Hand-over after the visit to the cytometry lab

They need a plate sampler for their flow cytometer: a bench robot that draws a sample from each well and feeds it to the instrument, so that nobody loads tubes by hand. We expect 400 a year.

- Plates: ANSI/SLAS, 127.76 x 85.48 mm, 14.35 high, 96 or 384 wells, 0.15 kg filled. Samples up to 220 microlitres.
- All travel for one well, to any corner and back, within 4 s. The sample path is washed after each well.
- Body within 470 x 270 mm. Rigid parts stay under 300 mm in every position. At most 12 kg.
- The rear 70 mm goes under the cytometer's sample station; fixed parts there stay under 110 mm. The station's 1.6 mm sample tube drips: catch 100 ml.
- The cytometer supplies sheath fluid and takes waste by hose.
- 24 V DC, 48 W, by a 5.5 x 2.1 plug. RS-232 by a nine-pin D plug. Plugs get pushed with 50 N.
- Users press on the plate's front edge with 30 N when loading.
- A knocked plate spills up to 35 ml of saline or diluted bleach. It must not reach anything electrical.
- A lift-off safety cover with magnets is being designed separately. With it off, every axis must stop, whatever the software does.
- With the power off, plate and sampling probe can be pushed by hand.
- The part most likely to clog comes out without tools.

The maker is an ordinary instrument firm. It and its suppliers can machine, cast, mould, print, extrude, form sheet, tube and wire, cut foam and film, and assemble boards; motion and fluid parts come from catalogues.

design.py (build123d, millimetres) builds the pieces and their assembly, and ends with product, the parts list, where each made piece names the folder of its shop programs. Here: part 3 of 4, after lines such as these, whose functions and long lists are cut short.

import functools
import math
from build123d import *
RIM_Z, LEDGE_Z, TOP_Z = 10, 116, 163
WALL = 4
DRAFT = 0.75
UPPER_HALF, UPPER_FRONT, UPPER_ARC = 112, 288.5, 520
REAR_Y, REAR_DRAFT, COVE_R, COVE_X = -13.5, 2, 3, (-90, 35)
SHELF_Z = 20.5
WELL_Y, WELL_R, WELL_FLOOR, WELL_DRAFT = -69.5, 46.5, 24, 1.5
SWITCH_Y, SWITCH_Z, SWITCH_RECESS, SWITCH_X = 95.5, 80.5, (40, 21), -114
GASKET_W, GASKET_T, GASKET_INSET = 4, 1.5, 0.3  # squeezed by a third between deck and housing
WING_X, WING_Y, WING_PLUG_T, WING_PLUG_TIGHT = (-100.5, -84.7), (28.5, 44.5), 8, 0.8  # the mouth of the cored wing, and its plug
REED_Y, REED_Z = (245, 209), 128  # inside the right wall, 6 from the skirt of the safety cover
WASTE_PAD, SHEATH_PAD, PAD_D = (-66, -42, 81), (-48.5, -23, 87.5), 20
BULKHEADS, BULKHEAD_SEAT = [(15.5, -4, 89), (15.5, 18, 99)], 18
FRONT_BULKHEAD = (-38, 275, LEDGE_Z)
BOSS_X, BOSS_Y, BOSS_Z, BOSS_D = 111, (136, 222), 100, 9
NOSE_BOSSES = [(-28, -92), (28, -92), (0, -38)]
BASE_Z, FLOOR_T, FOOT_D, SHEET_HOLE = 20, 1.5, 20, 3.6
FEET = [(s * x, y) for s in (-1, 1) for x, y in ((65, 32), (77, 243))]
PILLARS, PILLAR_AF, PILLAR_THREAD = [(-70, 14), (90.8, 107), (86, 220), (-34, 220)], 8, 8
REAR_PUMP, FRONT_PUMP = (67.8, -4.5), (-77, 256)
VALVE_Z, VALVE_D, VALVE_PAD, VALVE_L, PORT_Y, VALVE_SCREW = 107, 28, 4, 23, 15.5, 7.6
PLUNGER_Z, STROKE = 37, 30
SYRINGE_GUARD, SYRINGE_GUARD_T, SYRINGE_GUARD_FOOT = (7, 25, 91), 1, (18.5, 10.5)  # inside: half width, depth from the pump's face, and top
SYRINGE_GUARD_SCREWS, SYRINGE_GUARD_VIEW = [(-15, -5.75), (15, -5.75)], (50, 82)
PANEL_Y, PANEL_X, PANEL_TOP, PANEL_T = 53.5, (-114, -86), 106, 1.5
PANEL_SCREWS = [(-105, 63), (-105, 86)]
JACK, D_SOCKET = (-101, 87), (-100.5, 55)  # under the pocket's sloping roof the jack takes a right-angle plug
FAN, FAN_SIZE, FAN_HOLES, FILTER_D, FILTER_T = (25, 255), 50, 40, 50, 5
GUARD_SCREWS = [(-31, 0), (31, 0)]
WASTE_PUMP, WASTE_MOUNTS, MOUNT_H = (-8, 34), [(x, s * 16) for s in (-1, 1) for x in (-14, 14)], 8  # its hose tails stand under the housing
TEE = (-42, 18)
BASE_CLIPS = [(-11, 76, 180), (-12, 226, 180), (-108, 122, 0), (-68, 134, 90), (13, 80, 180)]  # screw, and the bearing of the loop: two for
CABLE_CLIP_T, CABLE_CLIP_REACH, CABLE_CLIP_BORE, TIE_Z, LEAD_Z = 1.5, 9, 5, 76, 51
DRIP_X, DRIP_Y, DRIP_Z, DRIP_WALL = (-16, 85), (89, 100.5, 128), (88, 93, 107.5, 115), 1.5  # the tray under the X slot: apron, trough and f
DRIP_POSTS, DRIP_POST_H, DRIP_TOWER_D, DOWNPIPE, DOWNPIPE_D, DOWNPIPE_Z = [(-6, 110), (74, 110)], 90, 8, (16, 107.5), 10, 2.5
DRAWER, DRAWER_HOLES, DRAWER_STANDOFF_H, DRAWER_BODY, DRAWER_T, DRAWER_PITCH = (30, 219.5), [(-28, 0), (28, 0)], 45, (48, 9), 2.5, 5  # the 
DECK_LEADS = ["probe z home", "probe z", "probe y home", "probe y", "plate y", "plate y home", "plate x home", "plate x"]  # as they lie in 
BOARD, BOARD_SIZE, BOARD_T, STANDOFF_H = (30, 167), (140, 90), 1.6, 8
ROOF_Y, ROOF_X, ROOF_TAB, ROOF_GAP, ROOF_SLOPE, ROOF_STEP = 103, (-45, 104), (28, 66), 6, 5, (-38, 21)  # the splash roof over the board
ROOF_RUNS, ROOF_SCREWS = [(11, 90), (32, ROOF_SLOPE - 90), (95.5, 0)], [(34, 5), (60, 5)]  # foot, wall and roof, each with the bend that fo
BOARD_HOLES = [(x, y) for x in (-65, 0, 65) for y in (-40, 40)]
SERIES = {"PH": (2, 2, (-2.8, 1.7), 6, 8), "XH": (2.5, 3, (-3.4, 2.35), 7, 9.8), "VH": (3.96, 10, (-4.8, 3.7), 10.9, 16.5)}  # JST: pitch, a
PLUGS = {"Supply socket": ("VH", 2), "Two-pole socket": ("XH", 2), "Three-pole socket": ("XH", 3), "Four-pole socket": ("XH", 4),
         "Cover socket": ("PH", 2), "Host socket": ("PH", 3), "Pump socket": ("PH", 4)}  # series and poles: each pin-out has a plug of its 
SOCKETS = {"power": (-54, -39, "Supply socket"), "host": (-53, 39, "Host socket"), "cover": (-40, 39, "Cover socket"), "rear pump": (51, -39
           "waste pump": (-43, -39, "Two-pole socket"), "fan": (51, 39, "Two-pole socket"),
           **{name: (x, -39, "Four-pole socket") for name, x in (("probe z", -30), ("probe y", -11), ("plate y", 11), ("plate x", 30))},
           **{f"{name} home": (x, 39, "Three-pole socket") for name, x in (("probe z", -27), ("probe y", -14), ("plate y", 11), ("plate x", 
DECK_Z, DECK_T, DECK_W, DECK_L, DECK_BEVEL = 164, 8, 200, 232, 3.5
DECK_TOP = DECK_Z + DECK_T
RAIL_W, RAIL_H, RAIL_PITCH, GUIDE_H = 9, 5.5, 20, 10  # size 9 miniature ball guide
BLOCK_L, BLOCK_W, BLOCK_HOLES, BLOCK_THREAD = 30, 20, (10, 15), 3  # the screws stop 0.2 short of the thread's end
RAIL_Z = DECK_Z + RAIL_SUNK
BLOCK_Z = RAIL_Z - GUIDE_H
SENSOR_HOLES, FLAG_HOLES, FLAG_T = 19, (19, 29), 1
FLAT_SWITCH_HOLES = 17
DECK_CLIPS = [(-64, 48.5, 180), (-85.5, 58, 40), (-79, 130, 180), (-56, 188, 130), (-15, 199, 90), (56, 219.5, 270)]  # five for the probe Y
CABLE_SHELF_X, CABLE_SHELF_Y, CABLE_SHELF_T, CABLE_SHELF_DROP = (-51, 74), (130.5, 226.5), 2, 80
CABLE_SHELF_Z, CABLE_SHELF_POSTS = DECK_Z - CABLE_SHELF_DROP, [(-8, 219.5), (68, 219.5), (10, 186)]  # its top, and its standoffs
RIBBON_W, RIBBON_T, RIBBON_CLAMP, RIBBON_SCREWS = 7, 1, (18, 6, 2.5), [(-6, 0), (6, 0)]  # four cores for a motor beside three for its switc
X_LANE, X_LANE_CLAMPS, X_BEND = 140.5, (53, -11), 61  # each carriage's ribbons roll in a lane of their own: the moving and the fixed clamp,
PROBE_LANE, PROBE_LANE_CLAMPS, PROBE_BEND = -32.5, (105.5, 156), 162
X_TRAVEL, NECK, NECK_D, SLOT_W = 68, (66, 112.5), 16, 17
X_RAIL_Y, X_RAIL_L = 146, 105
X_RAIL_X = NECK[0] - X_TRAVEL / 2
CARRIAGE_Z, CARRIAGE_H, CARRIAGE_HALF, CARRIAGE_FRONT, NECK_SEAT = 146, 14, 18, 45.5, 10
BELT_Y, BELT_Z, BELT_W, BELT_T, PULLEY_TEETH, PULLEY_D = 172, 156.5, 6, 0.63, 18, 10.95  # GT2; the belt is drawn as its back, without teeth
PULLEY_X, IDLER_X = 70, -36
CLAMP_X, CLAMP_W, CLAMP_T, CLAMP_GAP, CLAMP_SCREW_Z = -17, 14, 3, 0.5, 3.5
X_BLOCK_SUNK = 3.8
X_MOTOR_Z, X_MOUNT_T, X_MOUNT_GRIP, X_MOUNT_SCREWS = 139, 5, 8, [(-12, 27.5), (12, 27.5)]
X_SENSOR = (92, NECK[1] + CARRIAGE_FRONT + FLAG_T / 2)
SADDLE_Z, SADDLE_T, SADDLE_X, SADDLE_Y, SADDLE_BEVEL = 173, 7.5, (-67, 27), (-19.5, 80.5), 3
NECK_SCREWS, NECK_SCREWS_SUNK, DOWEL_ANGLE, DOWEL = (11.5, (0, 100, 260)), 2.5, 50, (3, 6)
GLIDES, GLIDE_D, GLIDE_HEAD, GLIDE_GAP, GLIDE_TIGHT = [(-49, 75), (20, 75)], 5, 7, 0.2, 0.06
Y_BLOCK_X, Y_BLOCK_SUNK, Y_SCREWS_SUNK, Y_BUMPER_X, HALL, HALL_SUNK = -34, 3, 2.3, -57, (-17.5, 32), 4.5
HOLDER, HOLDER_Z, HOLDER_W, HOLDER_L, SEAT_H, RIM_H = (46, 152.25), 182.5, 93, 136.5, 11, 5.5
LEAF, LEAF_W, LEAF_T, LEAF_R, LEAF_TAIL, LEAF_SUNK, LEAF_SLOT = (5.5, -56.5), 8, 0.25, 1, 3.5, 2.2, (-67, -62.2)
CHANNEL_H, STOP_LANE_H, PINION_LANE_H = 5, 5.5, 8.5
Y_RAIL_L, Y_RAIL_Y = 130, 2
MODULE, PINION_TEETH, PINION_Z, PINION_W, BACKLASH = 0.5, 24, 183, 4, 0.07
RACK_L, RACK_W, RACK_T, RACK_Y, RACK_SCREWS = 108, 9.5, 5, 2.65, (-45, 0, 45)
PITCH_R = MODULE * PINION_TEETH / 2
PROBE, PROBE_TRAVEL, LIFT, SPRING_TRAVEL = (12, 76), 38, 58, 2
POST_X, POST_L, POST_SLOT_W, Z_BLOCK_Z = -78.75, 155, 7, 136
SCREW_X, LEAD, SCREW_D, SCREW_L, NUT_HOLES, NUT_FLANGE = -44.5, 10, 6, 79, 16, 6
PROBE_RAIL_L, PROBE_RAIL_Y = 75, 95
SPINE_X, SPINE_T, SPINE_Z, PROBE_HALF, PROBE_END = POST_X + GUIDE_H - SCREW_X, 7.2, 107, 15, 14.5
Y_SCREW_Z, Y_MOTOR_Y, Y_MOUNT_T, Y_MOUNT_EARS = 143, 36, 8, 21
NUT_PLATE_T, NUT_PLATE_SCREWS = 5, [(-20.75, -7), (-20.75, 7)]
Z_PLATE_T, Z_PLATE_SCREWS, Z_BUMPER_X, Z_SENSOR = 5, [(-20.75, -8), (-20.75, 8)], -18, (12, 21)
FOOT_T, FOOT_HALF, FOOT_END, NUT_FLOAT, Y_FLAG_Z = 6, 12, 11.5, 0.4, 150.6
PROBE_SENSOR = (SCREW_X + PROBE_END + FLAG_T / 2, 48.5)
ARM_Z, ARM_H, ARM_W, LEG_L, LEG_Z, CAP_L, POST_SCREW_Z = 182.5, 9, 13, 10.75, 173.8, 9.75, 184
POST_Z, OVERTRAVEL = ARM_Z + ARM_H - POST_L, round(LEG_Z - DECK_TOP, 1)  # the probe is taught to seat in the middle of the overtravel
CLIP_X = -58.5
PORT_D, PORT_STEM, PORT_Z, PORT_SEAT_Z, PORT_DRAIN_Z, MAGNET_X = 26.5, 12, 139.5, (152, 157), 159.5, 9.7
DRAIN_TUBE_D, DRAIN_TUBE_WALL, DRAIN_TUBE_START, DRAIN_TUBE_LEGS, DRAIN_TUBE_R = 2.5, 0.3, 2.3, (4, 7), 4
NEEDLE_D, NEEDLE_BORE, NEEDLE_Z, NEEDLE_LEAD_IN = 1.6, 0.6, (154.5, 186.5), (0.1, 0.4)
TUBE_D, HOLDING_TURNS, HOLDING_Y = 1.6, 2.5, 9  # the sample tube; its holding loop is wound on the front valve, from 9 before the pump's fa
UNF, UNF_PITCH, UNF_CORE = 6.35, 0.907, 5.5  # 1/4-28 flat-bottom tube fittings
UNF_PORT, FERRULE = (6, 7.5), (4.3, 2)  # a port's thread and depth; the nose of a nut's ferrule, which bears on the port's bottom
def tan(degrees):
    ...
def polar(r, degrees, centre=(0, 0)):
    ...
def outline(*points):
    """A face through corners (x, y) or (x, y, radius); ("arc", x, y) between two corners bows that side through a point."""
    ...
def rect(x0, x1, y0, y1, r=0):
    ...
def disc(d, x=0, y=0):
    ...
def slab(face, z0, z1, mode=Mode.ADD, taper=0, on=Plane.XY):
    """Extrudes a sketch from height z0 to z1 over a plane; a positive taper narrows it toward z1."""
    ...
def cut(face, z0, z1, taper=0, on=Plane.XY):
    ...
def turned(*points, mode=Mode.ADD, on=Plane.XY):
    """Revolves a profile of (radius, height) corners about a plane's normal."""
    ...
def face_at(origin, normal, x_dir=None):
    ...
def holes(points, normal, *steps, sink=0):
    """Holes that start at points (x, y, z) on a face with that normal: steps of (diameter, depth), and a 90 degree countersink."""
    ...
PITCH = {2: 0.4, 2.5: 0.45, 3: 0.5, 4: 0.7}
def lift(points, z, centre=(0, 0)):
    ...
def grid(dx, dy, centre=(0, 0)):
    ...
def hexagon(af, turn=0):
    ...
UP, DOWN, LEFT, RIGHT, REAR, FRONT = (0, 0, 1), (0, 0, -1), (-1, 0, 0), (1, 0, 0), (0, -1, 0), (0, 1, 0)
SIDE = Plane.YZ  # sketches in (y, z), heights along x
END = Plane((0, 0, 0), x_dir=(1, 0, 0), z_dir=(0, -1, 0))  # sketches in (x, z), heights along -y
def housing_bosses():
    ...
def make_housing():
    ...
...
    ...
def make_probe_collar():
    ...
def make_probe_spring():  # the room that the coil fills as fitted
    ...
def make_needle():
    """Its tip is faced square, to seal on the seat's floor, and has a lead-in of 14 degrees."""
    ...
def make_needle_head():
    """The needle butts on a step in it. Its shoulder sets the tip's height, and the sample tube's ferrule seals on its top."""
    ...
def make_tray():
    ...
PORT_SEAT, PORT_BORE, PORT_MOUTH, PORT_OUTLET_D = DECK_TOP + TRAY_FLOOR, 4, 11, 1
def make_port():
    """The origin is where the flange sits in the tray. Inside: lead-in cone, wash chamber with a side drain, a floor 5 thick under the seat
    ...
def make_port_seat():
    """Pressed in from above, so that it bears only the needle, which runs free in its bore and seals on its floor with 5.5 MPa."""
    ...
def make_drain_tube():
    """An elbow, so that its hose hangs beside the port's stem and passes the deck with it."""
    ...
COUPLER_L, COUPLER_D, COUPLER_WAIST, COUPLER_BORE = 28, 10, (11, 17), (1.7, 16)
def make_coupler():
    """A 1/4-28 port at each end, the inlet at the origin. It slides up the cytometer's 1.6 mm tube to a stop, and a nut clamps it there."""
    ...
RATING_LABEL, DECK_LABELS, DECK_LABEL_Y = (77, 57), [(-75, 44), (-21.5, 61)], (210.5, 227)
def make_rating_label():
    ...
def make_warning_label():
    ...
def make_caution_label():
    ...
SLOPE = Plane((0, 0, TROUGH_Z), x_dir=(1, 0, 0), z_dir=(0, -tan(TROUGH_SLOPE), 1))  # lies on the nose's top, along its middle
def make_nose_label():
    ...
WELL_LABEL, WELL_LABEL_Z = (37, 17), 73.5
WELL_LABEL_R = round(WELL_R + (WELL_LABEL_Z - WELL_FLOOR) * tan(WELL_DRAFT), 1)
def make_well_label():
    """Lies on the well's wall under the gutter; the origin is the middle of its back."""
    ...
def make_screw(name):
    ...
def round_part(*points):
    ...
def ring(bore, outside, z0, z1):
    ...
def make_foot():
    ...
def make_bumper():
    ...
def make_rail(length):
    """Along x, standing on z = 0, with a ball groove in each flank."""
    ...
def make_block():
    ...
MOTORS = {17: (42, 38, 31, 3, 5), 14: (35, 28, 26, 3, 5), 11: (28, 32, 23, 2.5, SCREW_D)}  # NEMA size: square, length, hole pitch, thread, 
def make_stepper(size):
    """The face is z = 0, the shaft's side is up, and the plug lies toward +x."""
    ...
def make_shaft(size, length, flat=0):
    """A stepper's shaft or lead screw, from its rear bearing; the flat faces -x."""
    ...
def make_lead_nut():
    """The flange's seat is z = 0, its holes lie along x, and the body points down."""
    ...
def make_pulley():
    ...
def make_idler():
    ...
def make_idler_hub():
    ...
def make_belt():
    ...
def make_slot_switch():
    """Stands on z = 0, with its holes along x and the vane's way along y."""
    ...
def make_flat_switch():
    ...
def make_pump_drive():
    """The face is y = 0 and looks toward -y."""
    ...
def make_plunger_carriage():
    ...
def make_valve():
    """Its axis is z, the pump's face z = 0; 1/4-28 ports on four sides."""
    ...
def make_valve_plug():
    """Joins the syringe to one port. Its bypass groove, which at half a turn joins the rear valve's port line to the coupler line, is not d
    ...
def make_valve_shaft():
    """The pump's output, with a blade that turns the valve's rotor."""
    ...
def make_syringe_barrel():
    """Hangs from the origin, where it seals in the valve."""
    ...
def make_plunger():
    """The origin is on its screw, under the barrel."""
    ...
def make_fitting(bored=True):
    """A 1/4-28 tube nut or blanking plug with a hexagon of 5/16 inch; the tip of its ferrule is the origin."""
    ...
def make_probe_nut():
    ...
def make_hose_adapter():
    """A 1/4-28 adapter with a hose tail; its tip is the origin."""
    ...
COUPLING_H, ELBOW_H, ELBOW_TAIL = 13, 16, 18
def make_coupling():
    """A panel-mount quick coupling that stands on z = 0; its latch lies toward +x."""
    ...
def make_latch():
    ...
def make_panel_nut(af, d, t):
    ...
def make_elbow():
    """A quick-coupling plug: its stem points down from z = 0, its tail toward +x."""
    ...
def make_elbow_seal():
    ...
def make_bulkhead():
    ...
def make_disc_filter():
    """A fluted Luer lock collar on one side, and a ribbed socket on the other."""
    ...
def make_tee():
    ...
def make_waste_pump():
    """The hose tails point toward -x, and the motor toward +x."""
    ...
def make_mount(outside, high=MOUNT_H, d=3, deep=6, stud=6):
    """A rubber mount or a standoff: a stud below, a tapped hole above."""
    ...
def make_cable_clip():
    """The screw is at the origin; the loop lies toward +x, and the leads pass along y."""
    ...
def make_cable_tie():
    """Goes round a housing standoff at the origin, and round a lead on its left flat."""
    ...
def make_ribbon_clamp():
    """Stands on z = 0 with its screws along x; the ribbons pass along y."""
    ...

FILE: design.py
DRAWER_GAP, DRAWER_HOOD, DRAWER_NOSE, DRAWER_PINS = CABLE_SHELF_Z - BASE_Z - DRAWER_STANDOFF_H, 10, 7, [(-20.5, 0), (20.5, 0)]  # from flange to flange


def drawer_half(z0, z1):
    """The body of either half of the connector, with a flange that stands on z = 0."""
    length, width = DRAWER_BODY
    slab(rect(-length / 2, length / 2, -width / 2, width / 2, 1), z0, z1)
    slab(rect(-32, 32, -5.5, 5.5, 3), 0, DRAWER_T)
    holes(lift(DRAWER_HOLES, 0), DOWN, (3.3, DRAWER_T))


def make_drawer_socket():
    """It takes the plug from above; its leads leave the hood toward -y. The contacts are not drawn"""
    top = DRAWER_GAP / 2
    with BuildPart() as socket:
        drawer_half(-DRAWER_HOOD, top)
        cut(rect(-17.1, 17.1, -3.1, 3.1, 1), top - DRAWER_NOSE - 0.5, top)
        holes(lift(DRAWER_PINS, top), UP, (3.1, 14), sink=6)
    return socket.part


def make_drawer_plug():
    """It floats 1 on bushes in its flange, and two pins lead it in; its leads enter from above. Contacts and bushes are not drawn"""
    low = 0.5 - DRAWER_GAP / 2
    with BuildPart() as plug:
        drawer_half(low, DRAWER_HOOD)
        slab(rect(-17, 17, -3, 3, 1), low - DRAWER_NOSE, low)
        for x, y in DRAWER_PINS:
            turned((0, low - 13), (0.4, low - 13), (1.5, low - 10), (1.5, low), (0, low), on=Plane((x, y, 0)))
    return plug.part


def make_drain_cap():
    r = DOWNPIPE_D / 2
    return round_part((0, -1), (r + 1, -1, 1), (r + 1, 7), (r, 7), (r, 0), (0, 0))


def make_fan_guard():
    half = FAN_SIZE / 2
    with BuildPart() as guard:
        slab(rect(-half, half, -half, half, 4), 0, 1)
        for d in (23, 35, 47):
            cut(disc(d) - disc(d - 9) - rect(-half, half, -0.75, 0.75) - rect(-0.75, 0.75, -half, half), 0, 1)
        holes(lift(grid(FAN_HOLES, FAN_HOLES), 0), DOWN, (3.4, 1))
    return guard.part


def make_fan():
    half = FAN_SIZE / 2
    with BuildPart() as fan:
        slab(rect(-half, half, -half, half, 4), 0, 10)
        cut(disc(FAN_SIZE - 3), 0, 10)
        slab(disc(22), 0, 9.5)
        for k in range(4):
            slab(rect(10, half - 1, -1, 1).rotate(Axis.Z, 90 * k), 0, 1.5)
        for k in range(7):
            slab(outline((-4.5, 2.5), (-3.5, 2.5), (4.5, 9), (3.5, 9)), 9, half - 2.6, on=SIDE.rotated((0, 0, 360 * k / 7)))
        holes(lift(grid(FAN_HOLES, FAN_HOLES), 10), UP, (3.4, 10))
    return fan.part


def make_socket(kind):
    """A keyed header with its plug in it."""
    series, poles = PLUGS[kind]
    pitch, amperes, (y0, y1), bare, mated = SERIES[series]
    half = pitch * (poles - 1) / 2 + (2.45 if series == "XH" else 1.95)
    with BuildPart() as socket:
        slab(rect(-half, half, y0, y1), 0, bare)
        slab(rect(0.8 - half, half - 0.8, y0 + 0.8, y1 - 0.8), bare, mated)
    return socket.part


def make_rocker():
    with BuildPart() as switch:
        slab(rect(-10.5, 10.5, -7.5, 7.5), 0, 2)
        slab(rect(-9.5, 9.5, -6.35, 6.35), -11, 0)
        slab(outline((-8.3, 2), (8.3, 2), (8.3, 5.09), (-8.3, 3.08)), -5, 5, on=END)
        cut(rect(5, 7.3, -3.5, 3.5, 0.5), 4.5, 6)  # window in the rocker
        for x in (-3.5, 3.5):
            slab(rect(x - 0.4, x + 0.4, -2.4, 2.4), -17.1, -11)
    return switch.part


def make_receptacle():
    """A flag receptacle for a 4.8 x 0.8 tab, which enters along -z; the lead leaves sideways, toward +y."""
    with BuildPart() as receptacle:
        slab(rect(-2.2, 2.2, -4, 4, 1), -10, 0)
        slab(disc(4.4, 0, -7.5), -3, -11.5, on=END)
        cut(rect(-0.38, 0.38, -2.4, 2.4), -6.5, 0)
    return receptacle.part


def make_jack():
    """Its shoulder is z = 0, and the threaded bush points up."""
    with BuildPart() as jack:
        turned((0, -13), (5.5, -13), (5.5, 0), (4, 0), (4, 6), (2.85, 6), (2.85, -4), (1, -4), (1, 4), (0, 4))
        for x in (-3, 3):
            slab(rect(x - 0.25, x + 0.25, -1.2, 1.2), -17, -13)
    return jack.part


def make_d_socket():
    """DE-9, female; the flange's front is z = 0, and its long side lies along y."""
    with BuildPart() as socket:
        slab(rect(-6.25, 6.25, -15.4, 15.4, 1), -1, 0)
        slab(outline((-4, -8.7, 2), (4, -7.4, 2), (4, 7.4, 2), (-4, 8.7, 2)), 0, 6)
        slab(rect(-5, 5, -9.5, 9.5, 2), -9, -1)
        for y in (-12.5, 12.5):
            slab(disc(5, 0, y), -5, -1)
        holes([(-1.4, 2.75 * k, 6) for k in range(-2, 3)] + [(1.4, 2.75 * k + 1.375, 6) for k in range(-2, 2)], UP, (1.2, 4))
        holes([(0, y, 0) for y in (-12.5, 12.5)], UP, (2.84, 5))
    return socket.part


def make_jack_screw():
    with BuildPart() as screw:
        slab(hexagon(4.75), 0, 4.75)
        slab(disc(2.84), -5.5, 0)
        holes([(0, 0, 4.75)], UP, (2.4, 3.5))
    return screw.part


def make_dowel():
    r, length = DOWEL[0] / 2, DOWEL[1]
    return round_part((0, 0), (r - 0.15, 0), (r, 0.5), (r, length - 0.5), (r - 0.15, length), (0, length))


def make_magnet(d, high):
    return round_part((0, 0), (d / 2 - 0.15, 0), (d / 2, 0.2), (d / 2, high - 0.2), (d / 2 - 0.15, high), (0, high))


# ================================================================ where things stand
def at(origin, normal=UP, x_dir=None):
    return face_at(origin, normal, x_dir).location


def heading(degrees):
    return (*polar(1, degrees), 0)


def spot(place, *point):
    """A point of a placed piece, in the product."""
    return [round(c, 2) + 0 for c in (place * Pos(*point)).position]


def way(place, direction):
    return [round(c, 3) + 0 for c in (place * Pos(*direction)).position - place.position]


def copies(name, count, first=1):
    return [f"{name}-{k}" for k in range(first, first + count)]


PUMPS = [at((*REAR_PUMP, BASE_Z)), at((*FRONT_PUMP, BASE_Z), UP, LEFT)]
VALVES = [pump * at((0, 0, VALVE_Z), REAR) for pump in PUMPS]
PORT_R = VALVE_D / 2 - 6
VALVE_PORTS = [valve * at((PORT_R * x, PORT_R * y, PORT_Y), (x, y, 0), UP) for valve in VALVES for x, y in ((0, 1), (-1, 0), (1, 0))]  # top, left, right

PORT_OUTLET, PORT_DRAIN = at((*PROBE, PORT_Z + UNF_PORT[1]), DOWN), at((PROBE[0], PROBE[1] - DRAIN_TUBE_START, PORT_DRAIN_Z), REAR, DOWN)
PROBE_NUT = at((*PROBE, ARM_Z + NUT_TIP))
SAMPLE_COUPLER = at((139, 50, COUPLER_D / 2), heading(105), UP)
COUPLER_INLET, COUPLER_OUTLET = SAMPLE_COUPLER * at((0, 0, UNF_PORT[1]), DOWN), SAMPLE_COUPLER * Pos(0, 0, COUPLER_L - UNF_PORT[1])
COUPLINGS = [at(WASTE_PAD, UP, heading(-135)), at(SHEATH_PAD)]
ELBOWS = [at((*WASTE_PAD[:2], WASTE_PAD[2] + COUPLING_H), UP, heading(-7)), at((*SHEATH_PAD[:2], SHEATH_PAD[2] + COUPLING_H), UP, heading(-110)),
          at((15, 9, 133), RIGHT, (0, -0.9, -0.45)), at((-11, -212.5, 6.5), heading(-140), heading(130))]
SLEEVES = [at((85, -23.5, 154), (0.8, -0.1, -0.6), (0.6, 0, 0.8)), VALVE_PORTS[1] * Pos(0, 0, 18)]  # keep the nuts from sliding away along the sample tubes
UNIONS = [at(p) for p in (*BULKHEADS, FRONT_BULKHEAD)]
DISC_FILTER = at((-62, -108, 76), (-0.26, -0.9, -0.33), heading(-16.1))
RATING_Z = 131
RATING = at((-52, REAR_Y + (RATING_Z - SHELF_Z) * tan(REAR_DRAFT), RATING_Z), (0, -1, tan(REAR_DRAFT)))
PUMP_Z, BOARD_Z = BASE_Z + MOUNT_H, BASE_Z + STANDOFF_H
SOCKET_AT = {name: (BOARD[0] + x, BOARD[1] + y, BOARD_Z + BOARD_T) for name, (x, y, kind) in SOCKETS.items()}
SOCKET_COPIES = [c for kind in PLUGS for c in copies(kind, sum(s[2] == kind for s in SOCKETS.values()))]

SWITCH = at((SWITCH_X, SWITCH_Y, SWITCH_Z), LEFT)
RECEPTACLES = [SWITCH * Pos(x, 0, -11.5) for x in (-3.5, 3.5)]
REEDS = [at((UPPER_HALF - WALL - (REED_Z - RIM_Z) * tan(DRAFT), y, REED_Z), (-1, 0, -tan(DRAFT)), (-tan(DRAFT), 0, 1)) for y in REED_Y]

X_MOUNT = at((PULLEY_X, BELT_Y, X_MOTOR_Z))
X_MOTOR, Y_MOTOR = X_MOUNT * Rot(0, 0, 180), at((*NECK, CARRIAGE_Z), UP, FRONT)
PROBE_Y_MOTOR, PROBE_Z_MOTOR = at((SCREW_X, Y_MOTOR_Y, Y_SCREW_Z), FRONT, DOWN), at((SCREW_X, PROBE[1], SPINE_Z), DOWN, FRONT)
CARRIAGE = (SCREW_X, PROBE[1])
NUT_PLATE_Y, Z_PLATE_Z, SADDLE_TOP, CHANNEL_Z = PROBE[1] - PROBE_HALF, SPINE_Z - Z_PLATE_T, SADDLE_Z + SADDLE_T, HOLDER_Z + CHANNEL_H
Y_BLOCK = (NECK[0] + Y_BLOCK_X, NECK[1])
HALL_AT = (NECK[0] + HALL[0], NECK[1] + HALL[1], SADDLE_Z + HALL_SUNK)
CLAMP_Y = NECK[1] + BELT_BACK + CLAMP_T + CLAMP_GAP
Z_SWITCH = (SCREW_X + Z_SENSOR[0], PROBE[1] + Z_SENSOR[1], Z_PLATE_Z)
FLAGS = [at((NECK[0] + X_FLAG_TIP, NECK[1] + CARRIAGE_FRONT, CARRIAGE_Z + X_FLAG_Z), FRONT, LEFT), at((SCREW_X + PROBE_END, PROBE[1] + PROBE_FLAG_TIP, Y_FLAG_Z), RIGHT, FRONT),
         at((SCREW_X + FOOT_END, PROBE[1] + Z_FLAG_TIP, POST_Z - FOOT_T / 2), RIGHT, REAR)]
HOME_SWITCHES = [at((*X_SENSOR, DECK_Z), DOWN, FRONT), at((*PROBE_SENSOR, DECK_Z), DOWN), at(Z_SWITCH, DOWN)]
BUMPERS = [*(at((*p, DECK_Z), DOWN) for p in DECK_BUMPERS), at((NECK[0] + Y_BUMPER_X, NECK[1], SADDLE_TOP)), at((SCREW_X + Z_BUMPER_X, PROBE[1], Z_PLATE_Z), DOWN)]
CABLE_CLIPS = [at((x, y, z), normal, heading(bearing)) for clips, z, normal in ((BASE_CLIPS, BASE_Z, UP), (DECK_CLIPS, DECK_Z, DOWN)) for x, y, bearing in clips]
RIBBON_CLAMPS = [at((X_LANE_CLAMPS[0], X_LANE, CARRIAGE_Z), DOWN, FRONT), at((PROBE_LANE, PROBE_LANE_CLAMPS[0], SPINE_Z)),
                 at((X_LANE_CLAMPS[1], X_LANE, CABLE_SHELF_Z), UP, FRONT), at((PROBE_LANE, PROBE_LANE_CLAMPS[1], CABLE_SHELF_Z))]
DRAWER_SOCKET, DRAWER_PLUG, TIE = at((*DRAWER, BASE_Z + DRAWER_STANDOFF_H)), at((*DRAWER, CABLE_SHELF_Z)), at((BOSS_X, BOSS_Y[1], TIE_Z))
RAIL_WEB = RAIL_H - 3.3
PLATE_SPRING = at((HOLDER[0] + LEAF[0], HOLDER[1] + LEAF[1], HOLDER_Z + LEAF_SUNK - LEAF_T), UP, LEFT)
flag_seats = lambda k: [spot(FLAGS[k], x, 0, FLAG_T) for x in FLAG_HOLES]
switch_seats = lambda *ks: [spot(HOME_SWITCHES[k], s * SENSOR_HOLES / 2, 0, 2.5) for k in ks for s in (-1, 1)]
clip_seats = lambda clips: [spot(place, 0, 0, CABLE_CLIP_T) for place in clips]
clamp_seats = lambda *ks: [spot(RIBBON_CLAMPS[k], *p) for k in ks for p in lift(RIBBON_SCREWS, RIBBON_CLAMP[2])]
valve_seats = lambda k: [spot(VALVES[k], s * VALVE_SCREW, s * VALVE_SCREW, VALVE_L) for s in (-1, 1)]

SCREWS = {  # what they hold: standard, the body that they belong to, their seats, the way their heads face
    "feet": ("ISO4762 M4x10", "frame", lift(FEET, RIM_Z - 4), DOWN),
    "housing": ("ISO4762 M4x12", "frame", lift(housing_bosses(), RIM_Z + 4.5), DOWN),
    "pillars": ("ISO4762 M4x12", "frame", lift(PILLARS, RIM_Z + 4.5), DOWN),
    "deck": ("ISO4026 M4x10, thread lock", "frame", lift(PILLARS, DECK_Z - 6), DOWN),
    "nose floor": ("ISO7380 M3x6", "frame", lift(NOSE_BOSSES, RIM_Z), DOWN),
    "fan": ("ISO4762 M3x16", "frame", lift(grid(FAN_HOLES, FAN_HOLES), BASE_Z + 11, FAN), UP),
    "guard": ("ISO7380 M3x6", "frame", lift(GUARD_SCREWS, RIM_Z - FLOOR_T, FAN), DOWN),
    "waste pump": ("ISO4762 M3x5, thread lock", "frame", lift(WASTE_MOUNTS, PUMP_Z + 2, WASTE_PUMP), UP),
    "tee": ("ISO4762 M3x8", "frame", lift([TEE], BASE_Z + 3), UP),
    "base clips": ("ISO7045 M3x6", "frame", clip_seats(CABLE_CLIPS[: len(BASE_CLIPS)]), UP),
    "drawer socket": ("ISO7045 M3x6", "frame", [spot(DRAWER_SOCKET, *p) for p in lift(DRAWER_HOLES, DRAWER_T)], UP),
    "drip tray": ("ISO7045 M3x6", "frame", lift(DRIP_POSTS, BASE_Z + DRIP_POST_H + DRIP_WALL), UP),
    "splash roof": ("ISO4762 M3x8", "frame", lift(ROOF_SCREWS, BASE_Z + FLOOR_T, (0, ROOF_Y)), UP),
    "board": ("ISO7045 M3x6", "frame", lift(BOARD_HOLES, BOARD_Z + BOARD_T, BOARD), UP),
    "panel": ("ISO4762 M3x8", "frame", lift(PANEL_SCREWS, BASE_Z + PANEL_T), UP),
    "pumps": ("ISO4762 M3x12", "frame", lift(pump_holes(), RIM_Z + 3.5), DOWN),
    "rear valve": ("ISO7045 M3x30", "frame", valve_seats(0), REAR),
    "front valve": ("ISO7045 M3x30", "frame", valve_seats(1), FRONT),
    "rear plunger": ("ISO4762 M3x25, stainless", "rear plunger", [spot(PUMPS[0], 0, -PORT_Y - 5, PLUNGER_Z)], REAR),
    "front plunger": ("ISO4762 M3x25, stainless", "front plunger", [spot(PUMPS[1], 0, -PORT_Y - 5, PLUNGER_Z)], FRONT),
    "syringe guards": ("ISO4762 M3x8", "frame", lift(pump_holes(SYRINGE_GUARD_SCREWS), BASE_Z + SYRINGE_GUARD_T), UP),
    "x rail": ("ISO4762 M3x6", "frame", lift(X_RAIL_HOLES, RAIL_Z - RAIL_WEB), DOWN),
    "probe rail": ("ISO4762 M3x6", "frame", lift(PROBE_RAIL_HOLES, RAIL_Z - RAIL_WEB), DOWN),
    "deck bumpers": ("ISO4762 M3x8", "frame", lift(DECK_BUMPERS, DECK_Z - 3.5), DOWN),
    "deck switches": ("ISO7045 M3x6", "frame", switch_seats(0, 1), DOWN),
    "deck clips": ("ISO7045 M3x6", "frame", clip_seats(CABLE_CLIPS[len(BASE_CLIPS) :]), DOWN),
    "cable shelf": ("ISO7045 M3x6", "frame", lift(CABLE_SHELF_POSTS, CABLE_SHELF_Z - CABLE_SHELF_T), DOWN),
    "drawer plug": ("ISO7045 M3x6", "frame", [spot(DRAWER_PLUG, *p) for p in lift(DRAWER_HOLES, DRAWER_T)], UP),
    "shelf clamps": ("ISO7380 M2.5x6", "frame", clamp_seats(2, 3), UP),
    "x mount": ("ISO4762 M3x12", "frame", lift(X_MOUNT_HOLES, DECK_Z - X_MOUNT_GRIP), DOWN),
    "x motor": ("ISO10642 M3x8", "frame", lift(grid(31, 31), X_MOTOR_Z + X_MOUNT_T, (PULLEY_X, BELT_Y)), UP),
    "pulley": ("ISO4026 M3x5, thread lock", "x rotor", [(PULLEY_X - 7, BELT_Y, BELT_Z - 7.5)], LEFT),
    "idler": ("ISO4762 M3x16, thread lock", "frame", [(IDLER_X, BELT_Y, BELT_Z - 5.2)], DOWN),
    "x block": ("ISO4762 M3x8", "x carriage", lift(grid(*BLOCK_HOLES), CARRIAGE_Z + X_BLOCK_SUNK, (NECK[0], X_RAIL_Y)), DOWN),
    "x clamp": ("ISO7380 M2.5x6", "x carriage", clamp_seats(0), DOWN),
    "y motor": ("ISO4762 M3x12", "x carriage", lift(grid(26, 26), CARRIAGE_Z + CARRIAGE_H - 5.5, NECK), UP),
    "belt clamp": ("ISO4762 M3x8", "x carriage", [(NECK[0] + x, CLAMP_Y, CARRIAGE_Z + CLAMP_SCREW_Z) for x in CLAMP_SCREWS], FRONT),
    "x flag": ("ISO7380 M2.5x5", "x carriage", flag_seats(0), FRONT),
    "neck": ("ISO4026 M4x10, thread lock", "x carriage", [(NECK[0] + NECK_GROOVE[0] / 2 + 10, NECK[1], CARRIAGE_Z + CARRIAGE_H - NECK_SEAT / 2)], RIGHT),
    "saddle": ("ISO7380 M3x5", "x carriage", lift(neck_screws(), SADDLE_TOP - NECK_SCREWS_SUNK, NECK), UP),
    "hall switch": ("ISO7380 M2.5x6", "x carriage", [(HALL_AT[0], HALL_AT[1] + s * FLAT_SWITCH_HOLES / 2, HALL_AT[2] - 3) for s in (-1, 1)], DOWN),
    "y bumper": ("ISO4762 M3x8", "x carriage", [spot(BUMPERS[4], 0, 0, 3.5)], UP),
    "y block": ("ISO7380 M3x5", "x carriage", lift(grid(*BLOCK_HOLES[::-1]), SADDLE_Z + Y_SCREWS_SUNK, Y_BLOCK), DOWN),
    "pinion": ("ISO4026 M2x3, thread lock", "y rotor", [(NECK[0] - HUB_D / 2, NECK[1], PINION_Z + PINION_W + HUB_L / 2)], LEFT),
    "y rail": ("ISO4762 M3x6", "plate holder", [(Y_BLOCK[0], HOLDER[1] + Y_RAIL_Y + y, CHANNEL_Z - RAIL_WEB) for y in rail_holes(Y_RAIL_L)], DOWN),
    "rack": ("ISO10642 M2.5x8", "plate holder", [(NECK[0] + PITCH_R + RACK_SCREW_X, HOLDER[1] + RACK_Y + y, CHANNEL_Z - RACK_T) for y in RACK_SCREWS], DOWN),
    "plate spring": ("ISO7380 M2.5x5", "plate holder", [spot(PLATE_SPRING, 0, 0, 0)], DOWN),
    "probe y mount": ("ISO4762 M3x10", "frame", lift(Y_MOUNT_HOLES, DECK_Z - 6), DOWN),
    "probe y motor": ("ISO4762 M2.5x8", "frame", [(x, Y_MOTOR_Y + Y_MOUNT_T - 2.8, z) for x, z in grid(23, 23, (SCREW_X, Y_SCREW_Z))], FRONT),
    "probe y nut": ("ISO4762 M2.5x10", "probe carriage", [(SCREW_X + s * NUT_HOLES / 2, NUT_PLATE_Y, Y_SCREW_Z) for s in (-1, 1)], FRONT),
    "nut plate": ("ISO4762 M3x10", "probe carriage", [(SCREW_X + x, NUT_PLATE_Y - NUT_PLATE_T, Y_SCREW_Z + z) for x, z in NUT_PLATE_SCREWS], REAR),
    "probe y block": ("ISO4762 M3x10", "probe carriage", lift(grid(*BLOCK_HOLES[::-1]), BLOCK_Z - SPINE_T, CARRIAGE), DOWN),
    "probe z block": ("ISO4762 M3x10", "probe carriage", [(SCREW_X + SPINE_X + SPINE_T, y, z) for y, z in grid(*BLOCK_HOLES[::-1], (PROBE[1], Z_BLOCK_Z))], RIGHT),
    "probe y flag": ("ISO7380 M2.5x5", "probe carriage", flag_seats(1), RIGHT),
    "z plate": ("ISO4762 M3x10", "probe carriage", lift(Z_PLATE_SCREWS, Z_PLATE_Z, CARRIAGE), DOWN),
    "z motor": ("ISO4762 M2.5x8", "probe carriage", lift(grid(23, 23), Z_PLATE_Z, CARRIAGE), DOWN),
    "z bumper": ("ISO4762 M3x8", "probe carriage", [spot(BUMPERS[5], 0, 0, 3.5)], DOWN),
    "z switch": ("ISO7045 M3x6", "probe carriage", switch_seats(2), DOWN),
    "z clamp": ("ISO7380 M2.5x6", "probe carriage", clamp_seats(1), UP),
    "post foot": ("ISO4762 M3x8", "post", [(POST_X + RAIL_WEB, PROBE[1], z) for z in POST_HOLES[:2]], RIGHT),
    "z nut": ("ISO4762 M2.5x12", "post", [(SCREW_X, PROBE[1] + s * NUT_HOLES / 2, POST_Z - FOOT_T) for s in (-1, 1)], DOWN),
    "z flag": ("ISO7380 M2.5x5", "post", flag_seats(2), RIGHT),
    "arm": ("ISO4762 M3x12, stainless", "post", [(POST_X + RAIL_H - 1 - CAP_L + 3, PROBE[1], POST_SCREW_Z)], LEFT),
    "tube clip": ("ISO7045 M2.5x5", "post", [(CLIP_X, PROBE[1], ARM_Z + ARM_H + CLIP_T)], UP),
    "tray": ("ISO10642 M2.5x8, magnetic stainless", "frame", lift(TRAY_SCREWS, PORT_SEAT, PROBE), UP),
}
HEAD_NAMES = {"ISO4762": "Cap", "ISO7380": "Button", "ISO7045": "Pan", "ISO10642": "Countersunk", "ISO4026": "Set"}


def screw_name(standard):
    kind, size = standard.split(" ", 1)
    return f"{HEAD_NAMES[kind]} screw {size}"


def screws(standard):
    return [at(seat, facing) * make_screw(standard) for kind, body, seats, facing in SCREWS.values() if kind == standard for seat in seats]


def sockets(kind):
    return [Pos(SOCKET_AT[name]) * make_socket(kind) for name in SOCKETS if SOCKETS[name][2] == kind]


def screw_copies(use):
    uses, standard = list(SCREWS), SCREWS[use][0]
    before = sum(len(SCREWS[u][2]) for u in uses[: uses.index(use)] if SCREWS[u][0] == standard)
    return copies(screw_name(standard), len(SCREWS[use][2]), before + 1)


# ================================================================ words for the product
def made(name, material, finish):
    return {name: {"folder": name.lower().replace(" ", "_"), "material": material, "finish": finish}}


def bought(what, finish, material, grams, *threads):
    return {"bought": what, "finish": finish, "material": material, "grams": grams, **({"threads": list(threads)} if threads else {})}


def thread(d, start, toward, length, male=False, pitch=None):
    return {"male": male, "d": d, "pitch": pitch or PITCH.get(d, UNF_PITCH), "from": list(start), "to": [s + length * t for s, t in zip(start, toward)]}


def motor_threads(size):
    square, length, pitch, d, shaft = MOTORS[size]
    return [thread(d, p, DOWN, 4.5) for p in lift(grid(pitch, pitch), 0)]


def put(names, source=UP, travel=40, **more):
    return {"put": [names] if isinstance(names, str) else names, "from": list(source), "travel": travel, **more}


def first(*names):
    return {"put": list(names)}


def drive_in(use, start=0, stop=None, **more):
    return put(screw_copies(use)[start:stop], SCREWS[use][3], float(SCREWS[use][0].split(",")[0].split("x")[1]) + 12, **more)


def group(name, *steps):
    return {"group": name, "steps": list(steps)}


def slide(name, on, moves, origin, axis, low, high, **more):
    return {"name": name, "type": "slide", "on": on, "moves": moves, "at": list(origin), "axis": list(axis), "range": [low, high], **more}


def hinge(name, on, place, **more):
    return {"name": name, "type": "hinge", "on": on, "moves": name, "at": spot(place, 0, 0, 0), "axis": way(place, UP), **more}


def end(place, point, direction, body="frame"):
    """A cable's point on a placed piece, with the way that the cable runs there."""
    return [body, spot(place, *point), way(place, direction)]


def cable(d, finish, *points):
    """Points are (x, y, z) on the frame, (body, x, y, z), or ends; where no direction is given, the cable runs from the point before toward the next."""
    rows = [list(p) if isinstance(p, list) else [p[0], list(p[1:])] if isinstance(p[0], str) else ["frame", list(p)] for p in points]
    for k, row in enumerate(rows):
        if len(row) == 2:
            before, here, after = (Vector(*r[1]) for r in (rows[max(k - 1, 0)], row, rows[min(k + 1, len(rows) - 1)]))
            along = sum((v.normalized() for v in (here - before, after - here) if v.length), Vector())
            row.append([round(c, 3) + 0 for c in along.normalized()])
    return {"d": d, "finish": finish, "through": rows}


def plug(name, side=0):
    """Where a lead enters the plug in one of the board's sockets, from above; side: -1 or 1 for a core of a two-pole plug."""
    pitch, *_, mated = SERIES[PLUGS[SOCKETS[name][2]][0]]
    return end(at(SOCKET_AT[name]), (side * pitch / 2, 0, mated), DOWN)


def clipped(k, sign, aside=0):
    """A lead's way through a cable clip."""
    return [end(CABLE_CLIPS[k], (CABLE_CLIP_REACH + aside, sign * y, CABLE_CLIP_BORE / 2 + 1.5), (0, sign, 0)) for y in (-4, 4)]


def coil(place, r, turns, pitch):
    """Turns round a place's z axis, from its x axis on."""
    return [end(place, (*polar(r, 45 * k), pitch * k / 8), (*polar(1, 45 * k + 90), pitch / (2 * math.pi * r))) for k in range(round(8 * turns) + 1)]


def drawer_way(name):
    return (DECK_LEADS.index(name) - (len(DECK_LEADS) - 1) / 2) * DRAWER_PITCH


def into_drawer(name):
    """Where one of the deck's leads enters the connector."""
    return end(DRAWER_PLUG, (drawer_way(name), 0, DRAWER_HOOD), DOWN)


def over_shelf(name, *points):
    """A ribbon's way over the shelf, by points (x, y, bearing), and up into the connector. Its folds are drawn as bends"""
    x, y, r = DRAWER[0] + drawer_way(name), DRAWER[1], 5
    flat = [["frame", [px, py, CABLE_SHELF_Z + RIBBON_T / 2], way(Pos(), heading(bearing))] for px, py, bearing in (*points, (x, y - 3 * r - 1, 90))]
    return flat + coil(at((x, y - r, CABLE_SHELF_Z + DRAWER_HOOD), LEFT, REAR), r, 0.5, 0)


def from_drawer(name):
    """Where it leaves the connector for the board."""
    return end(DRAWER_SOCKET, (drawer_way(name), -DRAWER_BODY[1] / 2, 3 - DRAWER_HOOD), REAR)


def rolling(k, aside):
    """A ribbon's way through the clamp on a carriage, round half a turn, and back along the shelf through the clamp there. The bend rolls at half the carriage's speed."""
    body, bend_on, reach, back = [("x carriage", "x carriage", X_BEND - X_LANE_CLAMPS[0], 1), ("probe carriage", "frame", PROBE_BEND - PROBE_LANE_CLAMPS[0], -1)][k]
    moving, fixed, half = RIBBON_CLAMPS[k], RIBBON_CLAMPS[k + 2], RIBBON_CLAMP[1] / 2
    through = lambda clamp, sign, on: [end(clamp, (aside, sign * y, RIBBON_T / 2), (0, sign, 0), on) for y in (-half, half)]
    top, ahead = Vector(*spot(moving, aside, reach, RIBBON_T / 2)), Vector(*way(moving, FRONT))
    r = (top.Z - CABLE_SHELF_Z - RIBBON_T / 2) / 2
    bend = coil(at(top - Vector(0, 0, r), tuple(Vector(UP).cross(ahead)), UP), r, 0.5, 0)
    return [*through(moving, 1, body), *([bend_on, *row[1:]] for row in bend), *through(fixed, back, "frame")]


def motor_plug(place, size, body="frame"):
    return end(place, (MOTORS[size][0] / 2 + 4, 0, 4 - MOTORS[size][1]), RIGHT, body)


if __name__ == "__main__":
    pillar, foot, bumper, flag, block, fitting, elbow = make_pillar(), make_foot(), make_bumper(), make_flag(), make_block(), make_fitting(), make_elbow()
    assembly = Compound(children=[
        Pos(0, 0, RIM_Z) * make_base(),  # Base-1
        Pos(0, 0, 0) * make_housing(),  # Housing-1
        Pos(0, 0, RIM_Z) * make_nose_floor(),  # Nose floor-1
        *[Pos(*p, BASE_Z) * pillar for p in PILLARS],  # Pillar
        *[Pos(*p, RIM_Z) * foot for p in FEET],  # Foot
        *[at((*p, BOSS_Z), DOWN) * ring(4, 5, -6, 0) for p in housing_bosses()],  # Insert M4
        *[at((*p, BOSS_Z), DOWN) * make_mount(hexagon(7, 30), BOSS_Z - BASE_Z, 4, 10) for p in housing_bosses()],  # Housing standoff
        *[at((*p, RIM_Z + FLOOR_T), DOWN) * ring(3, 4, -4, 0) for p in NOSE_BOSSES],  # Insert M3
        Pos(*FAN, BASE_Z) * make_fan(),  # Fan-1
        Pos(*FAN, BASE_Z + 10) * make_fan_guard(),  # Fan guard-1
        Pos(*FAN, RIM_Z) * make_filter(),  # Air filter-1
        Pos(*FAN, RIM_Z - FLOOR_T) * make_guard(),  # Filter guard-1
        *[Pos(p) * make_mount(disc(8), deep=3.5) for p in lift(WASTE_MOUNTS, BASE_Z, WASTE_PUMP)],  # Rubber mount
        Pos(*WASTE_PUMP, PUMP_Z) * make_waste_pump(),  # Waste pump-1
        Pos(*TEE, BASE_Z) * make_tee(),  # Tee-1
        *[place * make_cable_clip() for place in CABLE_CLIPS],  # Cable clip
        TIE * make_cable_tie(),  # Cable tie-1
        *[Pos(p) * make_mount(hexagon(5.5), DRIP_POST_H) for p in lift(DRIP_POSTS, BASE_Z)],  # Tray standoff
        Pos(0, 0, 0) * make_drip_tray(),  # Drip tray-1
        Pos(*DOWNPIPE, DOWNPIPE_Z) * make_drain_cap(),  # Drain cap-1
        *[Pos(p) * make_mount(hexagon(5.5, 30), DRAWER_STANDOFF_H) for p in lift(DRAWER_HOLES, BASE_Z, DRAWER)],  # Socket standoff
        DRAWER_SOCKET * make_drawer_socket(),  # Drawer socket-1
        DRAWER_PLUG * make_drawer_plug(),  # Drawer plug-1
        *[at(p, DOWN) * make_mount(hexagon(5.5, 30), CABLE_SHELF_DROP, stud=5) for p in lift(CABLE_SHELF_POSTS, DECK_Z)],  # Shelf standoff
        Pos(0, 0, CABLE_SHELF_Z - CABLE_SHELF_T) * make_cable_shelf(),  # Cable shelf-1
        *[place * make_ribbon_clamp() for place in RIBBON_CLAMPS],  # Ribbon clamp
        *[Pos(p) * make_mount(hexagon(5.5)) for p in lift(BOARD_HOLES, BASE_Z, BOARD)],  # Standoff
        Pos(*BOARD, BOARD_Z) * make_board(),  # Controller board-1
        *[socket for socket in sockets("Supply socket")],  # Supply socket
        *[socket for socket in sockets("Two-pole socket")],  # Two-pole socket
        *[socket for socket in sockets("Three-pole socket")],  # Three-pole socket
        *[socket for socket in sockets("Four-pole socket")],  # Four-pole socket
        *[socket for socket in sockets("Cover socket")],  # Cover socket
        *[socket for socket in sockets("Host socket")],  # Host socket
        *[socket for socket in sockets("Pump socket")],  # Pump socket
        Pos(0, ROOF_Y, BASE_Z) * make_splash_roof(),  # Splash roof-1
        Pos(PANEL_X[0], PANEL_Y, BASE_Z) * make_panel(),  # Connector panel-1
        at((JACK[0], PANEL_Y + PANEL_T, JACK[1]), REAR) * make_jack(),  # Power jack-1
        at((JACK[0], PANEL_Y, JACK[1]), REAR) * make_panel_nut(10, 8, 2),  # Jack nut-1
        at((D_SOCKET[0], PANEL_Y + PANEL_T, D_SOCKET[1]), REAR) * make_d_socket(),  # Data socket-1
        *[at((D_SOCKET[0], PANEL_Y, D_SOCKET[1] + s * 12.5), REAR) * make_jack_screw() for s in (-1, 1)],  # Jack screw
        SWITCH * make_rocker(),  # Power switch-1
        *[place * make_receptacle() for place in RECEPTACLES],  # Flag receptacle
        *[pump * make_pump_drive() for pump in PUMPS],  # Pump drive
        *[pump * Pos(0, 0, PLUNGER_Z) * make_plunger_carriage() for pump in PUMPS],  # Plunger carriage
        *[valve * make_valve_shaft() for valve in VALVES],  # Valve shaft
        *[valve * make_valve() for valve in VALVES],  # Valve
        *[valve * make_valve_plug() for valve in VALVES],  # Valve rotor
        *[pump * Pos(0, -PORT_Y, VALVE_Z - PORT_R) * make_syringe_barrel() for pump in PUMPS],  # Syringe barrel
        *[pump * Pos(0, -PORT_Y, PLUNGER_Z) * make_plunger() for pump in PUMPS],  # Plunger
        *[pump * make_syringe_guard() for pump in PUMPS],  # Syringe guard
        *[place * fitting for place in (*VALVE_PORTS[:2], VALVE_PORTS[3], PORT_OUTLET, COUPLER_INLET)],  # Tube nut
        *[place * make_hose_adapter() for place in (VALVE_PORTS[2], VALVE_PORTS[4])],  # Hose adapter
        VALVE_PORTS[5] * make_fitting(bored=False),  # Blanking plug-1
        *[place * ring(TUBE_D, 2.6, -1.5, 1.5) for place in SLEEVES],  # Tube sleeve
        SAMPLE_COUPLER * make_coupler(),  # Sample coupler-1
        COUPLER_OUTLET * make_probe_nut(),  # Coupler nut-1

        COUPLINGS[0] * make_coupling(),  # Waste coupling-1
        COUPLINGS[1] * make_coupling(),  # Sheath coupling-1
        COUPLINGS[0] * make_latch(),  # Waste latch-1
        COUPLINGS[1] * make_latch(),  # Sheath latch-1
        *[place * Pos(0, 0, -11) * make_panel_nut(15.9, 12.7, 3) for place in COUPLINGS],  # Coupling nut
        *[place * elbow for place in ELBOWS],  # Elbow
        *[place * Pos(0, 0, -6.9) * make_elbow_seal() for place in ELBOWS],  # Elbow seal
        *[place * make_bulkhead() for place in UNIONS],  # Bulkhead union
        *[place * Pos(0, 0, -WALL - 2.5) * make_panel_nut(9.5, UNF, 2.5) for place in UNIONS],  # Union nut
        DISC_FILTER * make_disc_filter(),  # Sheath filter-1
        RATING * make_rating_label(),  # Rating label-1
        SLOPE.location * make_nose_label(),  # Nose label-1
        at((0, WELL_Y + WELL_LABEL_R, WELL_LABEL_Z), (0, -1, tan(WELL_DRAFT))) * make_well_label(),  # Well label-1
        Pos(DECK_LABELS[0][0], DECK_LABEL_Y[0], DECK_TOP) * make_warning_label(),  # Warning label-1
        Pos(DECK_LABELS[1][0], DECK_LABEL_Y[0], DECK_TOP) * make_caution_label(),  # Caution label-1
        Pos(0, 0, DECK_Z) * make_deck(),  # Deck-1
        Pos(0, 0, DECK_Z - GASKET_T) * make_gasket(),  # Deck gasket-1
        Pos(0, 0, TOP_Z - WING_PLUG_T) * make_wing_plug(),  # Wing plug-1
        *[place * bumper for place in BUMPERS],  # Bumper
        *[place * make_slot_switch() for place in HOME_SWITCHES],  # Home switch
        *[place * flag for place in FLAGS],  # Flag
        *[place * make_flat_switch() for place in REEDS],  # Cover switch
        at((X_RAIL_X, X_RAIL_Y, RAIL_Z), DOWN) * make_rail(X_RAIL_L),  # X rail-1
        at((NECK[0], X_RAIL_Y, RAIL_Z), DOWN) * block,  # X block-1
        Pos(*NECK, CARRIAGE_Z) * make_x_carriage(),  # X carriage-1
        X_MOUNT * make_x_motor_mount(),  # X motor mount-1
        X_MOTOR * make_stepper(17),  # X motor-1
        X_MOUNT * make_shaft(17, 22, 16),  # X motor shaft-1
        Pos(PULLEY_X, BELT_Y, BELT_Z) * make_pulley(),  # Pulley-1
        Pos(IDLER_X, BELT_Y, BELT_Z) * make_idler(),  # Idler-1
        Pos(IDLER_X, BELT_Y, BELT_Z) * make_idler_hub(),  # Idler hub-1
        Pos(PULLEY_X, BELT_Y, BELT_Z) * make_belt(),  # Belt-1
        at((NECK[0] + CLAMP_X, CLAMP_Y, CARRIAGE_Z), REAR) * make_belt_clamp(),  # Belt clamp-1
        Y_MOTOR * make_stepper(14),  # Y motor-1
        Pos(*NECK, CARRIAGE_Z) * make_shaft(14, 44.5, 7),  # Y motor shaft-1
        Pos(*NECK, SADDLE_Z) * make_neck(),  # Neck-1
        Pos(NECK[0] + DOWEL_AT[0], NECK[1] + DOWEL_AT[1], SADDLE_Z) * make_dowel(),  # Dowel-1
        Pos(*NECK, SADDLE_Z) * make_saddle(),  # Saddle-1
        *[Pos(p) * make_glide() for p in lift(GLIDES, SADDLE_TOP, NECK)],  # Glide
        at(HALL_AT, DOWN) * make_flat_switch(),  # Hall switch-1
        Pos(*NECK, PINION_Z) * make_pinion(),  # Pinion-1
        Pos(*HOLDER, HOLDER_Z) * make_holder(),  # Plate holder-1
        at((Y_BLOCK[0], HOLDER[1] + Y_RAIL_Y, CHANNEL_Z), DOWN, FRONT) * make_rail(Y_RAIL_L),  # Y rail-1
        at((*Y_BLOCK, CHANNEL_Z), DOWN, FRONT) * block,  # Y block-1
        Pos(NECK[0] + PITCH_R, HOLDER[1] + RACK_Y, CHANNEL_Z - RACK_T) * make_rack(),  # Rack-1
        Pos(*HALL_AT[:2], HOLDER_Z) * make_magnet(6, 3),  # Home magnet-1
        PLATE_SPRING * make_plate_spring(),  # Plate spring-1
        at((SCREW_X, PROBE_RAIL_Y, RAIL_Z), DOWN, FRONT) * make_rail(PROBE_RAIL_L),  # Probe rail-1
        at((*CARRIAGE, RAIL_Z), DOWN, FRONT) * block,  # Probe block-1
        Pos(*CARRIAGE, SPINE_Z) * make_probe_carriage(),  # Probe carriage-1
        at((SCREW_X, Y_MOTOR_Y + Y_MOUNT_T, Y_SCREW_Z), REAR) * make_y_motor_mount(),  # Probe motor mount-1
        at((SCREW_X, NUT_PLATE_Y, Y_SCREW_Z), REAR) * make_nut_plate(),  # Nut plate-1
        *[place * make_stepper(11) for place in (PROBE_Y_MOTOR, PROBE_Z_MOTOR)],  # Probe motor
        *[place * make_shaft(11, SCREW_L) for place in (PROBE_Y_MOTOR, PROBE_Z_MOTOR)],  # Lead screw
        *[place * make_lead_nut() for place in (at((SCREW_X, NUT_PLATE_Y - NUT_PLATE_T - NUT_FLANGE, Y_SCREW_Z), FRONT), at((*CARRIAGE, POST_Z), UP, FRONT))],  # Lead nut
        Pos(*CARRIAGE, Z_PLATE_Z) * make_z_motor_plate(),  # Z motor plate-1
        at((POST_X, PROBE[1], POST_Z + POST_L / 2), RIGHT, UP) * make_rail(POST_L),  # Post-1
        at((POST_X, PROBE[1], Z_BLOCK_Z), RIGHT, UP) * block,  # Post block-1
        *[at((POST_X, PROBE[1], z), RIGHT) * make_post_plug() for z in POST_HOLES[2:-1]],  # Post plug
        Pos(*CARRIAGE, POST_Z) * make_post_foot(),  # Post foot-1
        Pos(*PROBE, ARM_Z) * make_arm(),  # Arm-1
        Pos(POST_X, PROBE[1], POST_SCREW_Z) * make_post_cap(),  # Post cap-1
        Pos(CLIP_X, PROBE[1], ARM_Z + ARM_H) * make_tube_clip(),  # Tube clip-1
        Pos(*PROBE, ARM_Z) * make_probe_holder(),  # Probe holder-1
        Pos(*PROBE, ARM_Z + ARM_H) * make_probe_collar(),  # Probe collar-1
        Pos(*PROBE, ARM_Z + SEAT_T) * make_probe_spring(),  # Probe spring-1
        PROBE_NUT * make_probe_nut(),  # Probe nut-1
        Pos(*PROBE, NEEDLE_Z[0]) * make_needle(),  # Needle-1
        Pos(*PROBE, ARM_Z) * make_needle_head(),  # Needle head-1
        Pos(*PROBE, DECK_TOP) * make_tray(),  # Overflow tray-1
        Pos(*PROBE, PORT_SEAT) * make_port(),  # Injection port-1
        Pos(*PROBE, PORT_SEAT_Z[0]) * make_port_seat(),  # Port seat-1
        PORT_DRAIN * make_drain_tube(),  # Drain tube-1
        *[Pos(p) * make_magnet(4, 2) for p in lift(TRAY_SCREWS, PORT_SEAT, PROBE)],  # Port magnet
        *[screw for screw in screws("ISO10642 M2.5x8")],  # Countersunk screw M2.5x8
        *[screw for screw in screws("ISO10642 M2.5x8, magnetic stainless")],  # Countersunk screw M2.5x8, magnetic stainless
        *[screw for screw in screws("ISO10642 M3x8")],  # Countersunk screw M3x8
        *[screw for screw in screws("ISO4026 M2x3, thread lock")],  # Set screw M2x3, thread lock
        *[screw for screw in screws("ISO4026 M3x5, thread lock")],  # Set screw M3x5, thread lock
        *[screw for screw in screws("ISO4026 M4x10, thread lock")],  # Set screw M4x10, thread lock
        *[screw for screw in screws("ISO4762 M2.5x8")],  # Cap screw M2.5x8
        *[screw for screw in screws("ISO4762 M2.5x10")],  # Cap screw M2.5x10
        *[screw for screw in screws("ISO4762 M2.5x12")],  # Cap screw M2.5x12
        *[screw for screw in screws("ISO4762 M3x5, thread lock")],  # Cap screw M3x5, thread lock
        *[screw for screw in screws("ISO4762 M3x6")],  # Cap screw M3x6
        *[screw for screw in screws("ISO4762 M3x8")],  # Cap screw M3x8
        *[screw for screw in screws("ISO4762 M3x10")],  # Cap screw M3x10
        *[screw for screw in screws("ISO4762 M3x12")],  # Cap screw M3x12
        *[screw for screw in screws("ISO4762 M3x12, stainless")],  # Cap screw M3x12, stainless
        *[screw for screw in screws("ISO4762 M3x25, stainless")],  # Cap screw M3x25, stainless
        *[screw for screw in screws("ISO4762 M3x16")],  # Cap screw M3x16
        *[screw for screw in screws("ISO4762 M3x16, thread lock")],  # Cap screw M3x16, thread lock
        *[screw for screw in screws("ISO4762 M4x10")],  # Cap screw M4x10
        *[screw for screw in screws("ISO4762 M4x12")],  # Cap screw M4x12
        *[screw for screw in screws("ISO7045 M2.5x5")],  # Pan screw M2.5x5
        *[screw for screw in screws("ISO7045 M3x6")],  # Pan screw M3x6
        *[screw for screw in screws("ISO7045 M3x30")],  # Pan screw M3x30
        *[screw for screw in screws("ISO7380 M2.5x5")],  # Button screw M2.5x5
        *[screw for screw in screws("ISO7380 M2.5x6")],  # Button screw M2.5x6
        *[screw for screw in screws("ISO7380 M3x5")],  # Button screw M3x5
        *[screw for screw in screws("ISO7380 M3x6")],  # Button screw M3x6
    ])

    ALLOY, SHEET, BLACK, BARE = "aluminium 6061-T6", "aluminium 5052-H32", "#26242e anodised", "aluminium"
    guide = lambda length: f"stainless miniature ball guide, size 9, rail {length} long with one block"
    rail = lambda length: bought(guide(length), "stainless steel", "stainless steel", round(0.3 * length))
    runner = lambda length: bought(guide(length), "stainless steel", "stainless steel", 17, *(thread(3, p, DOWN, BLOCK_THREAD) for p in lift(grid(*BLOCK_HOLES), GUIDE_H)))
    X_STEPPER, Y_STEPPER = "stepper motor NEMA 17, 1.8 degrees, 0.3 N m, 1.2 A", "stepper motor NEMA 14 with long shaft, 1.8 degrees, 0.12 N m, 0.8 A"
    SCREW_STEPPER, IDLER = "stepper motor NEMA 11 with lead screw 6 x 10 and nut, 0.06 N m, 0.7 A", "ball-bearing idler GT2, 18 teeth, with hub"
    SYRINGE_PUMP, VALVE, SYRINGE = "syringe pump module 24 V 12 W, 30 mm stroke, with ball screw, valve motor and driver", "rotary valve with three ports, syringe port and bypass, 1/4-28", "glass syringe 500 microlitres, 30 mm stroke"
    ELBOW = "quick-coupling elbow plug with O-ring and 4 mm hose tail"
    quick = lambda colour: f"panel-mount quick coupling 1/8 inch with thumb latch, {colour}"
    CREAM, WHITE, ORANGE = "#f1ede0 plastic", "#f2eef2 plastic", "#f57a2e plastic"
    pieces = {
        **made("Housing", "PVC", "#86add6 plastic"),
        **{n: p for name in ("Base", "Deck", "Saddle", "Plate holder", "Arm", "Post cap", "Overflow tray") for n, p in made(name, ALLOY, BLACK).items()},
        **{n: p for name in ("X carriage", "X motor mount", "Belt clamp", "Probe carriage", "Probe motor mount", "Nut plate", "Z motor plate", "Post foot") for n, p in made(name, ALLOY, BARE).items()},
        **{n: p for name in ("Nose floor", "Filter guard", "Syringe guard", "Splash roof", "Cable shelf", "Flag") for n, p in made(name, "stainless steel 304", "stainless steel").items()}, **made("Connector panel", SHEET, BLACK),
        **{n: p for name in ("Pillar", "Neck", "Probe holder", "Probe collar") for n, p in made(name, "stainless steel 303", "stainless steel").items()},
        **{n: p for name in ("Needle", "Needle head", "Drain tube") for n, p in made(name, "stainless steel 316", "stainless steel").items()},  # the needle's tube is hard-drawn, not annealed
        **{n: p for name in ("Warning label", "Caution label", "Well label") for n, p in made(name, "PET", "white plastic").items()},
        **made("Rating label", "PET", "#c9cbe0 plastic"), **made("Nose label", "PET", "#f8714e plastic"), **made("Air filter", "foam", "dark grey foam"),
        **made("Pinion", "brass C360", "brass"), **made("Rack", "acetal (POM)", "black plastic"), **made("Tube clip", "brass C260", "brass"),
        **made("Probe spring", "stainless steel 304", "stainless steel"), **made("Injection port", "acrylic", "clear"), **made("Port seat", "PTFE", "white plastic"),
        **made("Sample coupler", "acetal (POM)", "#d9c6bc plastic"), **made("Controller board", "FR4", "green"),
        **made("Drip tray", "PP", "white plastic"),
        **made("Glide", "acetal (POM)", "black plastic"), **made("Post plug", "acetal (POM)", "black plastic"), **made("Deck gasket", "foam", "black foam"), **made("Wing plug", "foam", "black foam"),  # the foam of these two is closed-cell EPDM
        "Plate spring": {"folder": "plate_spring", "material": "stainless spring steel 301", "finish": "stainless steel", "flexible": True},
        **{screw_name(standard): {"bought": standard.split(",")[0]} for standard, *_ in SCREWS.values()},
        "Cap screw M3x12, stainless": {"bought": "ISO4762 M3x12", "finish": "stainless steel"},
        "Cap screw M3x25, stainless": {"bought": "ISO4762 M3x25", "finish": "stainless steel"},
        "Insert M4": {"bought": "INSERT M4x6"}, "Insert M3": {"bought": "INSERT M3x4"}, "Home magnet": {"bought": "MAGNET 6x3"}, "Port magnet": {"bought": "MAGNET 4x2"},
        "Dowel": {"bought": "ISO2338 3x6"},
        "Power switch": {"bought": "SWITCH rocker"},
        "Foot": bought("screw-on rubber foot 20 x 10 with steel washer", "black rubber", "rubber", 4),
        "Bumper": bought("screw-on rubber buffer 10 x 7 with steel washer", "black rubber", "rubber", 1),
